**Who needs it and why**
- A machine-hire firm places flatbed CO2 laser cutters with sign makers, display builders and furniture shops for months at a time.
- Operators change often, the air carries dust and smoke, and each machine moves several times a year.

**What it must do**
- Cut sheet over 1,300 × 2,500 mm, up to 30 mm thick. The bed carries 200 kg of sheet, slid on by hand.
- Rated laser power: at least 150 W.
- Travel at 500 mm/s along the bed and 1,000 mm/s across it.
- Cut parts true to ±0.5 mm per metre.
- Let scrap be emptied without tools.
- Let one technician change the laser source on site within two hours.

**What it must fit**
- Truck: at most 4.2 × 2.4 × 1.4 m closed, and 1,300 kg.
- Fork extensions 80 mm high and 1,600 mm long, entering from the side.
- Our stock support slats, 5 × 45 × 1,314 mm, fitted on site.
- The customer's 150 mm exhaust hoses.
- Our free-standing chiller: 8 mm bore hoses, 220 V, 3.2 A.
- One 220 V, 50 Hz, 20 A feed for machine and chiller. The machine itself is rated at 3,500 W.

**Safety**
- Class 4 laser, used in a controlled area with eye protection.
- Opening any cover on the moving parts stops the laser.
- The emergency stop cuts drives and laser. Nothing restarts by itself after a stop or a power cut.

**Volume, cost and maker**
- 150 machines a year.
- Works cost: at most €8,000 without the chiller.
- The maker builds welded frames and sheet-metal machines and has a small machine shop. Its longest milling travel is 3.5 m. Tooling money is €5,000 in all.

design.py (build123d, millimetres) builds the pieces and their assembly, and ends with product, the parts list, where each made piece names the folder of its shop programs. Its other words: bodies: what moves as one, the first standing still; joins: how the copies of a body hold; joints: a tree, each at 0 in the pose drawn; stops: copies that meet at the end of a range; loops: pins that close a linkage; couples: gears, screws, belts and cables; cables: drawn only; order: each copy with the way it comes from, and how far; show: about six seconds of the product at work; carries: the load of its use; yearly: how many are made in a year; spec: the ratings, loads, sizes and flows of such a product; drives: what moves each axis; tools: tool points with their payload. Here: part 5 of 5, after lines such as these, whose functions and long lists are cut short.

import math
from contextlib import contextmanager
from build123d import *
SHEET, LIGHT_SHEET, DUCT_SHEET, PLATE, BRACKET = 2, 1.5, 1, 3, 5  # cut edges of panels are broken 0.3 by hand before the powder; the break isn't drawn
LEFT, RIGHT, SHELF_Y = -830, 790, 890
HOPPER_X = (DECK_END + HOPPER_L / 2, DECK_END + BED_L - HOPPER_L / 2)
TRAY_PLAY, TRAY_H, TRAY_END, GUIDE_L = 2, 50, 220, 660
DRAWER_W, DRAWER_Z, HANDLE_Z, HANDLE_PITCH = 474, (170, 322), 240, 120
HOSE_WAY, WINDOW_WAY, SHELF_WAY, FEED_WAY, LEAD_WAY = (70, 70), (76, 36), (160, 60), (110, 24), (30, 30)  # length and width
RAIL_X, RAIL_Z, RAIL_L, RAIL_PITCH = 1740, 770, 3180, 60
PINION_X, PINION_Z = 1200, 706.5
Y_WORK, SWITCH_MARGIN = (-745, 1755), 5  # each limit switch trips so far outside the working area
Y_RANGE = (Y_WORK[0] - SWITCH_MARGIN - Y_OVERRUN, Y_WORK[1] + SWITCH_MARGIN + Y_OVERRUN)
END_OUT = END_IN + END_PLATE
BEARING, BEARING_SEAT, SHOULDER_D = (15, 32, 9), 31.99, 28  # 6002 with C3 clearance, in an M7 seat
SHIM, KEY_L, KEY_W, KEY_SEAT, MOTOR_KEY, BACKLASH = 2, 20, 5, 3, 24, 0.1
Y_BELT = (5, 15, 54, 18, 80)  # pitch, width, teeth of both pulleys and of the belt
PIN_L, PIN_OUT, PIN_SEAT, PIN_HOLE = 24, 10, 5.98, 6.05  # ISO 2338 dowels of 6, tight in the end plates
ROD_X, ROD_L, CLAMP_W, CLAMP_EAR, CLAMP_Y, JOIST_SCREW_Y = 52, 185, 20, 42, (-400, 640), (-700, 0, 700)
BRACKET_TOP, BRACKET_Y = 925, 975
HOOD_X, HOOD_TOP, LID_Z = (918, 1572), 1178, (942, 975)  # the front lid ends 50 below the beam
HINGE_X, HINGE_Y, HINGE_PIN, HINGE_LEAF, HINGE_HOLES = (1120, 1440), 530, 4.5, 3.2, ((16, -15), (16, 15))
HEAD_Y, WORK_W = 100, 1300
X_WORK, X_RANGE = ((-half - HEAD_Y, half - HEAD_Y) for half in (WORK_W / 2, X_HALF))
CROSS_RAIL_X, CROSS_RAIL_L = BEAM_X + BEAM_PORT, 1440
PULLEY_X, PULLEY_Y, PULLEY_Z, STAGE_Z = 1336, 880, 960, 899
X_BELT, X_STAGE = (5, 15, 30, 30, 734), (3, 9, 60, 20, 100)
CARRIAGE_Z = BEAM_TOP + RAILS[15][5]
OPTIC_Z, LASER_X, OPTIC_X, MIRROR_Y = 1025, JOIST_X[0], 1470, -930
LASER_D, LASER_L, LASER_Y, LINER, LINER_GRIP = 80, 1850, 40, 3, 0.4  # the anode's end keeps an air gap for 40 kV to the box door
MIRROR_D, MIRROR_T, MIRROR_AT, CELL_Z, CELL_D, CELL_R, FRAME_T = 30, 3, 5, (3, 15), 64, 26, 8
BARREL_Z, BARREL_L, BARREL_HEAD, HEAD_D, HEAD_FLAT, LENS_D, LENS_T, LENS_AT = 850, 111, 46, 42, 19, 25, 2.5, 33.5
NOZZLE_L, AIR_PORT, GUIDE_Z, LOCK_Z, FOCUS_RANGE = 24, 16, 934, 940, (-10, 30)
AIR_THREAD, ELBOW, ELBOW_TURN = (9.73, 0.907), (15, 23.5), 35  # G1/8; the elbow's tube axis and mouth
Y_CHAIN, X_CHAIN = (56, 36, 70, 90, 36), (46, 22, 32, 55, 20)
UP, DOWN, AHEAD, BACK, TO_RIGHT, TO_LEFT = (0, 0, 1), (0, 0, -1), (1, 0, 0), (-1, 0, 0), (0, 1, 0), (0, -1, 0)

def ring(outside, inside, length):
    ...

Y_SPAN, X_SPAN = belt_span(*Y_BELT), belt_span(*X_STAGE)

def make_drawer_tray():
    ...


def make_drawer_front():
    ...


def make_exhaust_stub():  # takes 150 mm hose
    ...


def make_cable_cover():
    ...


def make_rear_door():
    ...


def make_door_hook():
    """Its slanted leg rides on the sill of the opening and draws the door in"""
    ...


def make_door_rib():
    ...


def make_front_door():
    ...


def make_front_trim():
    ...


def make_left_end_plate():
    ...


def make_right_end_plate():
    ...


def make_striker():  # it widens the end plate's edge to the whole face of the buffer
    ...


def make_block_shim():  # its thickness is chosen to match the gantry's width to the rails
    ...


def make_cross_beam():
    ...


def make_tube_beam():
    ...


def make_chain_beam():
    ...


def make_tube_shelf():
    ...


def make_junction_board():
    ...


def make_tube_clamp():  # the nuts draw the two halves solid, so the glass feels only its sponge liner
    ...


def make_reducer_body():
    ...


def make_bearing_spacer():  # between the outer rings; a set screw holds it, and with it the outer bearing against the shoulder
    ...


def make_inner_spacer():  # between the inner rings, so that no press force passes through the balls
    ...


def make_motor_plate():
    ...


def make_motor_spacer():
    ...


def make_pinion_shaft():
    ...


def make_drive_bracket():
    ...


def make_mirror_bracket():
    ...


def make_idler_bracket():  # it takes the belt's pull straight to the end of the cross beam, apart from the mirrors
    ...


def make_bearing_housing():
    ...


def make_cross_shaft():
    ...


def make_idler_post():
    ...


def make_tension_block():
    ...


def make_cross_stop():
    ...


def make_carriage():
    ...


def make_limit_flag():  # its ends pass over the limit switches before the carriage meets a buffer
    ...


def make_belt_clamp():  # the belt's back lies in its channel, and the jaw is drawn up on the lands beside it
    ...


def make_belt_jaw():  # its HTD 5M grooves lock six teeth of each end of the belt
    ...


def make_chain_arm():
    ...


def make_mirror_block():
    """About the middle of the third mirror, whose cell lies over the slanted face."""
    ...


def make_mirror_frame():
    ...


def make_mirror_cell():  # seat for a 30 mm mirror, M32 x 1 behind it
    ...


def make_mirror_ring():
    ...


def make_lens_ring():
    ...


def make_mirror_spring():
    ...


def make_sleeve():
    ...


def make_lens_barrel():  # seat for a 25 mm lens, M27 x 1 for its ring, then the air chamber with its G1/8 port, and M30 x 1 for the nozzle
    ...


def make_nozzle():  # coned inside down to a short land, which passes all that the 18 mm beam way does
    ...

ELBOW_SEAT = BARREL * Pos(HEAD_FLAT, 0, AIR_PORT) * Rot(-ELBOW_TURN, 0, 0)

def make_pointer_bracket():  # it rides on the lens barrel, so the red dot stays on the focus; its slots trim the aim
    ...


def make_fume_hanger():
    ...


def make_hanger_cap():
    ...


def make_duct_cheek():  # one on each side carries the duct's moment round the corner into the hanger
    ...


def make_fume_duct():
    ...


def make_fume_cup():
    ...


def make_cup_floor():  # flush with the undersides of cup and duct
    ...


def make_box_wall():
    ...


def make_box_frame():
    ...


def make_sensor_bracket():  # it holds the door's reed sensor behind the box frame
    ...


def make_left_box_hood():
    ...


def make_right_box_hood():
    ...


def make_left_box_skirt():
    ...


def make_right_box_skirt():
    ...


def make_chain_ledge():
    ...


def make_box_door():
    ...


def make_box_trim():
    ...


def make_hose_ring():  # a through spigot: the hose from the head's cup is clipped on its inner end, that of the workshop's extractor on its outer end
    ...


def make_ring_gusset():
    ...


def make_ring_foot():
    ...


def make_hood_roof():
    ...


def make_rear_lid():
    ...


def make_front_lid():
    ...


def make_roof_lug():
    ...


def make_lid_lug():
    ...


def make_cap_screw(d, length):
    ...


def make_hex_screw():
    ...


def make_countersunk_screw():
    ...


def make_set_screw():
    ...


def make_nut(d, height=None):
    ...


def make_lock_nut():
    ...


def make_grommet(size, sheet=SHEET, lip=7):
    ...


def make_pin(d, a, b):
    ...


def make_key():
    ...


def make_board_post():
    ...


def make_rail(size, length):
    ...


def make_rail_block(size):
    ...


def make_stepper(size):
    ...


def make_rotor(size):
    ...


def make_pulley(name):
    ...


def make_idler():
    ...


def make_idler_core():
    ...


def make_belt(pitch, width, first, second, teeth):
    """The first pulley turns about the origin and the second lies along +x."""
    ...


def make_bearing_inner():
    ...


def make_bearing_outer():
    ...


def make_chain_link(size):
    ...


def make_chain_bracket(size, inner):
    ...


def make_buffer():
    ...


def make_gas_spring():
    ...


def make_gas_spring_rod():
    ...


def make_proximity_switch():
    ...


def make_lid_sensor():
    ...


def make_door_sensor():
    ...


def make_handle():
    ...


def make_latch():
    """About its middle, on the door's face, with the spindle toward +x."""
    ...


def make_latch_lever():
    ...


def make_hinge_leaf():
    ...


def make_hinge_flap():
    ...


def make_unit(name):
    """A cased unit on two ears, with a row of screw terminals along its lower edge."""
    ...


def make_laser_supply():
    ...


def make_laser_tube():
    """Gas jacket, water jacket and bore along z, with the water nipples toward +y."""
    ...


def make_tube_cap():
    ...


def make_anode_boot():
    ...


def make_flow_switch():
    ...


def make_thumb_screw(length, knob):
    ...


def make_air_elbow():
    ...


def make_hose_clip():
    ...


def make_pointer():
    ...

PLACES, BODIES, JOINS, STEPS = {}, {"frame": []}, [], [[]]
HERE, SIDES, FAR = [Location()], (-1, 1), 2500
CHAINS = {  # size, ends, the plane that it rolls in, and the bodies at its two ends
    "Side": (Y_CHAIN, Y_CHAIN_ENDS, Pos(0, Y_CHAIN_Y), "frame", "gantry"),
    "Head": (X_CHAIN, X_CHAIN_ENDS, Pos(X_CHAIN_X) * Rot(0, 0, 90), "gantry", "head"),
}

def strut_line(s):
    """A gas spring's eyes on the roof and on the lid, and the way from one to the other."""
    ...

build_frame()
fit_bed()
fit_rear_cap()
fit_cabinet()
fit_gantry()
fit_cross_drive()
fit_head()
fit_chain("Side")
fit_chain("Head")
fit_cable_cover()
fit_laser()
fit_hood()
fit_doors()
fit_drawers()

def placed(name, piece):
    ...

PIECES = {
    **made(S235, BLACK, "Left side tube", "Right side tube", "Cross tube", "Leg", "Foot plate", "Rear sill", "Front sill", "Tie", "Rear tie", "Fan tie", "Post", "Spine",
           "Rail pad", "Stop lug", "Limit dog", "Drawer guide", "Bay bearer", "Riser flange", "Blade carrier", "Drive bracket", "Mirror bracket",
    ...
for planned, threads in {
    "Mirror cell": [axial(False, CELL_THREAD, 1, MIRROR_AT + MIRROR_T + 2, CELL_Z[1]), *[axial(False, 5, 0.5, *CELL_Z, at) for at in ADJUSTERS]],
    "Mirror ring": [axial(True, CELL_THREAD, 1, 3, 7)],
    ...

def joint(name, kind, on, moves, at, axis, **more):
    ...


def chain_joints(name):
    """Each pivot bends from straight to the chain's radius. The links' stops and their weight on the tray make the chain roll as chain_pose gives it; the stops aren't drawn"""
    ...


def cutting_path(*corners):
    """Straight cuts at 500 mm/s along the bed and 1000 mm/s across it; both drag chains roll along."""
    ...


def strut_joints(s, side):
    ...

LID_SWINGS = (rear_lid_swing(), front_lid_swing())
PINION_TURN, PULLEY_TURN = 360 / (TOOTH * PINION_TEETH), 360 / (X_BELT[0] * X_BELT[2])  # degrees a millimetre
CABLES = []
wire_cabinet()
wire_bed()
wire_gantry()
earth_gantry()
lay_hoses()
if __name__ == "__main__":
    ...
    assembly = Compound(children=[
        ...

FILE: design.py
        PLACES["Breaker"][0] * make_unit("Breaker"),  # Breaker-1
        PLACES["Control fuse"][0] * make_unit("Control fuse"),  # Control fuse-1
        *placed("Cap screw M6x12", make_cap_screw(6, 12)),  # Cap screw M6x12
        *placed("Block shim", make_block_shim()),  # Block shim
        PLACES["Left end plate"][0] * make_left_end_plate(),  # Left end plate-1
        *placed("Cap screw M5x12", make_cap_screw(5, 12)),  # Cap screw M5x12
        PLACES["Right end plate"][0] * make_right_end_plate(),  # Right end plate-1
        PLACES["Cross beam"][0] * make_cross_beam(),  # Cross beam-1
        PLACES["Tube beam"][0] * make_tube_beam(),  # Tube beam-1
        PLACES["Chain beam"][0] * make_chain_beam(),  # Chain beam-1
        *placed("Cap screw M8x25", make_cap_screw(8, 25)),  # Cap screw M8x25
        *placed("Dowel 6x24", make_pin(6, 0, PIN_L)),  # Dowel 6x24
        *placed("Striker", make_striker()),  # Striker
        *placed("Proximity switch", make_proximity_switch()),  # Proximity switch
        *placed("Box wall", make_box_wall()),  # Box wall
        PLACES["Left box hood"][0] * make_left_box_hood(),  # Left box hood-1
        PLACES["Left box skirt"][0] * make_left_box_skirt(),  # Left box skirt-1
        *placed("Box frame", make_box_frame()),  # Box frame
        *placed("Sensor bracket", make_sensor_bracket()),  # Sensor bracket
        *placed("Door sensor", make_door_sensor()),  # Door sensor
        *placed("Reducer body", make_reducer_body()),  # Reducer body
        *placed("Bearing spacer", make_bearing_spacer()),  # Bearing spacer
        *placed("Inner spacer", make_inner_spacer()),  # Inner spacer
        *placed("Set screw M4x6", make_set_screw()),  # Set screw M4x6
        *placed("Bearing outer ring", make_bearing_outer()),  # Bearing outer ring
        *placed("Bearing inner ring", make_bearing_inner()),  # Bearing inner ring
        *placed("Pinion shaft", make_pinion_shaft()),  # Pinion shaft
        *placed("Shim", ring(21, BEARING[0], SHIM)),  # Shim
        *placed("Key", make_key()),  # Key
        *placed("Gantry pulley", make_pulley("Gantry pulley")),  # Gantry pulley
        *placed("Cap screw M8x45", make_cap_screw(8, 45)),  # Cap screw M8x45
        *placed("Motor spacer", make_motor_spacer()),  # Motor spacer
        *placed("Motor plate", make_motor_plate()),  # Motor plate
        *placed("Gantry motor", make_stepper(34)),  # Gantry motor
        *placed("Gantry rotor", make_rotor(34)),  # Gantry rotor
        *placed("Cap screw M6x16", make_cap_screw(6, 16)),  # Cap screw M6x16
        *placed("Gantry motor pulley", make_pulley("Gantry motor pulley")),  # Gantry motor pulley
        *placed("Cap screw M6x55", make_cap_screw(6, 55)),  # Cap screw M6x55
        *placed("Gantry belt", make_belt(*Y_BELT)),  # Gantry belt
        PLACES["Chain ledge"][0] * make_chain_ledge(),  # Chain ledge-1
        PLACES["Right box hood"][0] * make_right_box_hood(),  # Right box hood-1
        PLACES["Right box skirt"][0] * make_right_box_skirt(),  # Right box skirt-1
        PLACES["Bearing housing"][0] * make_bearing_housing(),  # Bearing housing-1
        PLACES["Cross shaft"][0] * make_cross_shaft(),  # Cross shaft-1
        PLACES["Drive bracket"][0] * make_drive_bracket(),  # Drive bracket-1
        *placed("Cap screw M4x12", make_cap_screw(4, 12)),  # Cap screw M4x12
        PLACES["Stage pulley"][0] * make_pulley("Stage pulley"),  # Stage pulley-1
        PLACES["Cross pulley"][0] * make_pulley("Cross pulley"),  # Cross pulley-1
        PLACES["Cross motor"][0] * make_stepper(23),  # Cross motor-1
        PLACES["Cross rotor"][0] * make_rotor(23),  # Cross rotor-1
        *placed("Cap screw M4x16", make_cap_screw(4, 16)),  # Cap screw M4x16
        *placed("Lock nut M4", make_lock_nut()),  # Lock nut M4
        PLACES["Cross motor pulley"][0] * make_pulley("Cross motor pulley"),  # Cross motor pulley-1
        PLACES["Stage belt"][0] * make_belt(*X_STAGE),  # Stage belt-1
        PLACES["Mirror bracket"][0] * make_mirror_bracket(),  # Mirror bracket-1
        PLACES["Bracket grommet"][0] * make_grommet(LEAD_WAY, BRACKET, 2),  # Bracket grommet-1
        PLACES["Idler bracket"][0] * make_idler_bracket(),  # Idler bracket-1
        PLACES["Tension block"][0] * make_tension_block(),  # Tension block-1
        PLACES["Idler post"][0] * make_idler_post(),  # Idler post-1
        PLACES["Cap screw M8x20"][0] * make_cap_screw(8, 20),  # Cap screw M8x20-1
        PLACES["Nut M5"][0] * make_nut(5, 4.7),  # Nut M5-1
        PLACES["Hex screw M5x45"][0] * make_hex_screw(),  # Hex screw M5x45-1
        PLACES["Idler core"][0] * make_idler_core(),  # Idler core-1
        PLACES["Idler"][0] * make_idler(),  # Idler-1
        PLACES["Cap screw M8x35"][0] * make_cap_screw(8, 35),  # Cap screw M8x35-1
        *placed("Mirror frame", make_mirror_frame()),  # Mirror frame
        *placed("Mirror cell", make_mirror_cell()),  # Mirror cell
        *placed("Mirror", make_pin(MIRROR_D, 0, MIRROR_T)),  # Mirror
        *placed("Mirror ring", make_mirror_ring()),  # Mirror ring
        *placed("Thin nut M5", make_nut(5)),  # Thin nut M5
        *placed("Mirror adjuster", make_thumb_screw(22, 11)),  # Mirror adjuster
        *placed("Mirror spring", make_mirror_spring()),  # Mirror spring
        *placed("Cap screw M3x35", make_cap_screw(3, 35)),  # Cap screw M3x35
        PLACES["Cross rail"][0] * make_rail(15, CROSS_RAIL_L),  # Cross rail-1
        PLACES["Cross rail block"][0] * make_rail_block(15),  # Cross rail block-1
        *placed("Cap screw M4x20", make_cap_screw(4, 20)),  # Cap screw M4x20
        PLACES["Carriage"][0] * make_carriage(),  # Carriage-1
        PLACES["Pointer bracket"][0] * make_pointer_bracket(),  # Pointer bracket-1
        *placed("Cap screw M3x8", make_cap_screw(3, 8)),  # Cap screw M3x8
        PLACES["Red pointer"][0] * make_pointer(),  # Red pointer-1
        PLACES["Mirror block"][0] * make_mirror_block(),  # Mirror block-1
        PLACES["Sleeve"][0] * make_sleeve(),  # Sleeve-1
        PLACES["Belt clamp"][0] * make_belt_clamp(),  # Belt clamp-1
        PLACES["Chain arm"][0] * make_chain_arm(),  # Chain arm-1
        PLACES["Lens barrel"][0] * make_lens_barrel(),  # Lens barrel-1
        PLACES["Lens"][0] * make_pin(LENS_D, 0, LENS_T),  # Lens-1
        PLACES["Lens washer"][0] * ring(LENS_D, 21, 1),  # Lens washer-1
        PLACES["Lens ring"][0] * make_lens_ring(),  # Lens ring-1
        PLACES["Nozzle"][0] * make_nozzle(),  # Nozzle-1
        PLACES["Air elbow"][0] * make_air_elbow(),  # Air elbow-1
        PLACES["Focus screw"][0] * make_thumb_screw(12, 14),  # Focus screw-1
        PLACES["Cross belt"][0] * make_belt(*X_BELT),  # Cross belt-1
        PLACES["Belt jaw"][0] * make_belt_jaw(),  # Belt jaw-1
        *placed("Cap screw M3x12", make_cap_screw(3, 12)),  # Cap screw M3x12
        PLACES["Fume duct"][0] * make_fume_duct(),  # Fume duct-1
        PLACES["Fume cup"][0] * make_fume_cup(),  # Fume cup-1
        PLACES["Cup floor"][0] * make_cup_floor(),  # Cup floor-1
        PLACES["Fume hanger"][0] * make_fume_hanger(),  # Fume hanger-1
        PLACES["Hanger cap"][0] * make_hanger_cap(),  # Hanger cap-1
        *placed("Duct cheek", make_duct_cheek()),  # Duct cheek
        PLACES["Limit flag"][0] * make_limit_flag(),  # Limit flag-1
        *placed("Cap screw M5x20", make_cap_screw(5, 20)),  # Cap screw M5x20
        *placed("Cross stop", make_cross_stop()),  # Cross stop
        *placed("Cap screw M5x40", make_cap_screw(5, 40)),  # Cap screw M5x40
        PLACES["Side chain anchor"][0] * make_chain_bracket(Y_CHAIN, True),  # Side chain anchor-1
        PLACES["Side chain fork"][0] * make_chain_bracket(Y_CHAIN, False),  # Side chain fork-1
        *placed("Cap screw M4x10", make_cap_screw(4, 10)),  # Cap screw M4x10
        *placed("Side chain link", make_chain_link(Y_CHAIN)),  # Side chain link
        PLACES["Head chain anchor"][0] * make_chain_bracket(X_CHAIN, True),  # Head chain anchor-1
        PLACES["Head chain fork"][0] * make_chain_bracket(X_CHAIN, False),  # Head chain fork-1
        *placed("Head chain link", make_chain_link(X_CHAIN)),  # Head chain link
        PLACES["Cable cover"][0] * make_cable_cover(),  # Cable cover-1
        PLACES["Tube shelf"][0] * make_tube_shelf(),  # Tube shelf-1
        PLACES["Laser supply"][0] * make_laser_supply(),  # Laser supply-1
        PLACES["Flow switch"][0] * make_flow_switch(),  # Flow switch-1
        *placed("Board post", make_board_post()),  # Board post
        *placed("Cap screw M3x5", make_cap_screw(3, 5)),  # Cap screw M3x5
        PLACES["Junction board"][0] * make_junction_board(),  # Junction board-1
        *placed("Height rod", make_pin(8, -ROD_L, 0)),  # Height rod
        *placed("Tube clamp", make_tube_clamp()),  # Tube clamp
        PLACES["Laser tube"][0] * make_laser_tube(),  # Laser tube-1
        *placed("Tube cap", make_tube_cap()),  # Tube cap
        PLACES["Anode boot"][0] * make_anode_boot(),  # Anode boot-1
        *placed("Tube liner", ring(LASER_D + 2 * LINER, LASER_D - 2 * LINER_GRIP, CLAMP_W)),  # Tube liner
        PLACES["Ring foot"][0] * make_ring_foot(),  # Ring foot-1
        PLACES["Ring gusset"][0] * make_ring_gusset(),  # Ring gusset-1
        PLACES["Hose ring"][0] * make_hose_ring(),  # Hose ring-1
        *placed("Lid rest", make_buffer()),  # Lid rest
        *placed("Nut M6", make_nut(6)),  # Nut M6
        *placed("Lid sensor", make_lid_sensor()),  # Lid sensor
        PLACES["Hood roof"][0] * make_hood_roof(),  # Hood roof-1
        PLACES["Rear lid"][0] * make_rear_lid(),  # Rear lid-1
        *placed("Lid magnet", make_pin(20, 0, 3)),  # Lid magnet
        *placed("Hinge leaf", make_hinge_leaf()),  # Hinge leaf
        *placed("Hinge flap", make_hinge_flap()),  # Hinge flap
        *placed("Countersunk screw M4x12", make_countersunk_screw()),  # Countersunk screw M4x12
        PLACES["Front lid"][0] * make_front_lid(),  # Front lid-1
        *placed("Roof lug", make_roof_lug()),  # Roof lug
        *placed("Lid lug", make_lid_lug()),  # Lid lug
        *placed("Gas spring", make_gas_spring()),  # Gas spring
        *placed("Gas spring rod", make_gas_spring_rod()),  # Gas spring rod
        PLACES["Rear door"][0] * make_rear_door(),  # Rear door-1
        *placed("Door hook", make_door_hook()),  # Door hook
        PLACES["Exhaust stub"][0] * make_exhaust_stub(),  # Exhaust stub-1
        PLACES["Hose clip"][0] * make_hose_clip(),  # Hose clip-1
        *placed("Door rib", make_door_rib()),  # Door rib
        *placed("Latch", make_latch()),  # Latch
        *placed("Latch lever", make_latch_lever()),  # Latch lever
        PLACES["Front door"][0] * make_front_door(),  # Front door-1
        PLACES["Front trim"][0] * make_front_trim(),  # Front trim-1
        *placed("Box door", make_box_door()),  # Box door
        *placed("Box trim", make_box_trim()),  # Box trim
        *placed("Drawer tray", make_drawer_tray()),  # Drawer tray
        *placed("Drawer front", make_drawer_front()),  # Drawer front
        *placed("Drawer handle", make_handle()),  # Drawer handle
    ])

product = {
    "name": "CO2 laser cutter 1325",
    "yearly": 150,
    "pieces": PIECES,
    "bodies": BODIES,
    "joins": JOINS,
    "joints": [
        joint("Y", "slide", "frame", "gantry", (PINION_X, 0, RAIL_Z), AHEAD, range=Y_RANGE),
        joint("X", "slide", "gantry", "head", (CROSS_RAIL_X, HEAD_Y, CARRIAGE_Z), TO_RIGHT, range=X_RANGE),
        joint("focus", "slide", "head", "barrel", (OPTIC_X, HEAD_Y, LOCK_Z), UP, range=FOCUS_RANGE, holds_by=["Focus screw-1", "Lens barrel-1"]),
        *[joint(f"{side} {what}", "hinge", "gantry", f"{side} {what}", (PINION_X, s * END_OUT, z), TO_RIGHT)
          for s, side in zip(SIDES, ("left", "right")) for what, z in (("pinion", PINION_Z), ("rotor", PINION_Z + Y_SPAN))],
        joint("cross shaft", "hinge", "gantry", "cross shaft", (PULLEY_X, PULLEY_Y, BRACKET_TOP), UP),
        joint("cross rotor", "hinge", "gantry", "cross rotor", (PULLEY_X - X_SPAN, PULLEY_Y, BRACKET_TOP), UP),
        joint("idler", "hinge", "gantry", "idler", (PULLEY_X, -PULLEY_Y, PULLEY_Z), UP),
        *[joint(name, "hinge", "gantry", name, (HINGE_X[k], 0, HOOD_TOP + HINGE_PIN), way, range=[0, LID_SWINGS[k]], holds_by="hand")
          for k, (name, way) in enumerate((("rear lid", TO_RIGHT), ("front lid", TO_LEFT)))],
        *[joint(name, "slide", "frame", name, (x, LEFT, HANDLE_Z), TO_LEFT, range=[0, TRAY_END - LEFT], comes_out=True) for name, x in zip(("rear drawer", "front drawer"), HOPPER_X)],
        *strut_joints(-1, "left"),
        *strut_joints(1, "right"),
        *chain_joints("Side"),
        *chain_joints("Head"),
    ],
    "loops": [{"between": [f"{side} strut rod", "rear lid"], "at": list(strut_line(s)[1]), "axis": list(TO_RIGHT)} for s, side in zip(SIDES, ("left", "right"))]
           + [{"between": [f"{name.lower()} link {size[4]}", body], "at": list((plane * Pos(ends[1][0], 0, ends[1][1])).position), "axis": list(Plane(plane).y_dir)}
              for name, (size, ends, plane, _, body) in CHAINS.items()],
    "stops": [
        *[{"joint": "Y", "at": at, "between": [f"Striker-{k}", f"Bed buffer-{k}"]} for k, at in zip((1, 2), Y_RANGE)],
        *[{"joint": "X", "at": at, "between": ["Carriage-1", f"Buffer-{k}"]} for k, at in zip((1, 2), X_RANGE)],
        *[{"joint": "focus", "at": at, "between": ["Lens barrel-1", "Cap screw M3x8-1"]} for at in FOCUS_RANGE],
        *[{"joint": name.lower(), "at": 0, "between": [f"{name}-1", f"Lid rest-{k}"]} for k, name in ((1, "Rear lid"), (2, "Front lid"))],
        {"joint": "rear lid", "at": LID_SWINGS[0], "between": ["Gas spring rod-1", "Gas spring-1"]},
        {"joint": "front lid", "at": LID_SWINGS[1], "between": ["Front lid-1", "Hood roof-1"]},
    ],
    "couples": [
        *[{"follows": f"{side} pinion", "drive": "Y", "ratio": -PINION_TURN, "between": [f"Pinion shaft-{k}", f"Rack-{k}"]} for k, side in ((1, "left"), (2, "right"))],
        *[{"follows": f"{side} rotor", "drive": f"{side} pinion", "between": [f"Gantry motor pulley-{k}", f"Gantry pulley-{k}"], "belt": f"Gantry belt-{k}"}
          for k, side in ((1, "left"), (2, "right"))],
        {"follows": "cross shaft", "drive": "X", "ratio": PULLEY_TURN, "between": ["Cross pulley-1", "Belt jaw-1"], "belt": "Cross belt-1"},
        {"follows": "idler", "drive": "cross shaft", "between": ["Idler-1", "Cross pulley-1"], "belt": "Cross belt-1"},
        {"follows": "cross rotor", "drive": "cross shaft", "between": ["Cross motor pulley-1", "Stage pulley-1"], "belt": "Stage belt-1"},
    ],
    "drives": [  # rated: a third of the holding torque; peak: a half
        {"joint": "Y", "by": ["Gantry motor-1", "Gantry rotor-1"], "rated": 570, "peak": 850, "speed": 500, "brake": False},  # the left and the right motor together
        {"joint": "X", "by": ["Cross motor-1", "Cross rotor-1"], "rated": 70, "peak": 110, "speed": 1000, "brake": False},
    ],
    "tools": [{"on": "Nozzle-1", "at": [OPTIC_X, HEAD_Y, BARREL_Z - NOZZLE_L], "payload_kg": 0.5}],
    "carries": [{"on": [f"Blade carrier-{k}" for k in (1, 2, 3)], "newtons": 2000}],  # the sheet bears on the carriers through the blades
    # 220 V, 20 A: 2.5 mm2 cord, C20 breaker with earth-leakage trip, 30 A filter, 25 A contactor, fuse block. The machine draws 13.4 A, and 19.7 A with its rear sockets fully loaded.
    #   Coil circuit: 2 A control fuse, both contacts of the E-stop, the key's on contact, then the key's sprung start contact beside the contactor's own holding contact.
    #   The E-stop so cuts drives and laser, and after it or a power cut nothing starts until the key is turned to start again.
    #   From the block, three cores and a 6.3 A fuse each: both switch-mode supplies (3.7 A together), two fans (2.5 A each), air pump (0.6 A),
    #   rear sockets (3.2 A for the free-standing 1.4 kW chiller), and by the laser switch and the side chain the laser supply (4.1 A).
    #   Earth wires go to studs on the plate, the rear cap and the gantry, and on to the switch plate, both end boxes, all four doors, the roof and both lids.
    # 48 V, 12.5 A (motor supply): two 6 A drivers for the 5.5 A Y motors, one 3 A driver for the 2.8 A X motor; four cores to each, through the side chain.
    # 24 V, 4.5 A (logic supply): controller, which feeds keypad, USB socket, the drivers' step inputs, the chiller's alarm and, by the trunk cable, the junction board.
    #   On that board: four limit switches (Y home on the left, Y far end on the right, and both ends of X), each to its own input,
    #   and the sensors of both lids and both box doors in series with the flow switch, as the interlock of controller and laser supply.
    # 5 V, 0.05 A (regulator on the junction board): red pointer, through the head chain.
    # 40 kV to strike, then 27 kV at 30 mA (laser supply): red lead to the anode; the cathode returns through the milliammeter.
    # The steppers run open-loop: there are no encoders and no brakes.
    "cables": CABLES,
    "order": STEPS[0],
    "show": cutting_path((0, 0), *[(Y_WORK[0] + (Y_WORK[1] - Y_WORK[0]) * k / 4, X_WORK[k % 2]) for k in range(5)]),
    "spec": {"grams": 1000000, "size": [3660, 2070, 1190], "volts": 220, "watts": 3500,
             "flows": [{"of": "air", "bar": 0.3, "bore": 2, "in": list((ELBOW_SEAT * Pos(ELBOW[0], 0, ELBOW[1] - 3)).position), "out": [OPTIC_X, HEAD_Y, BARREL_Z - NOZZLE_L + 1]}]},
}
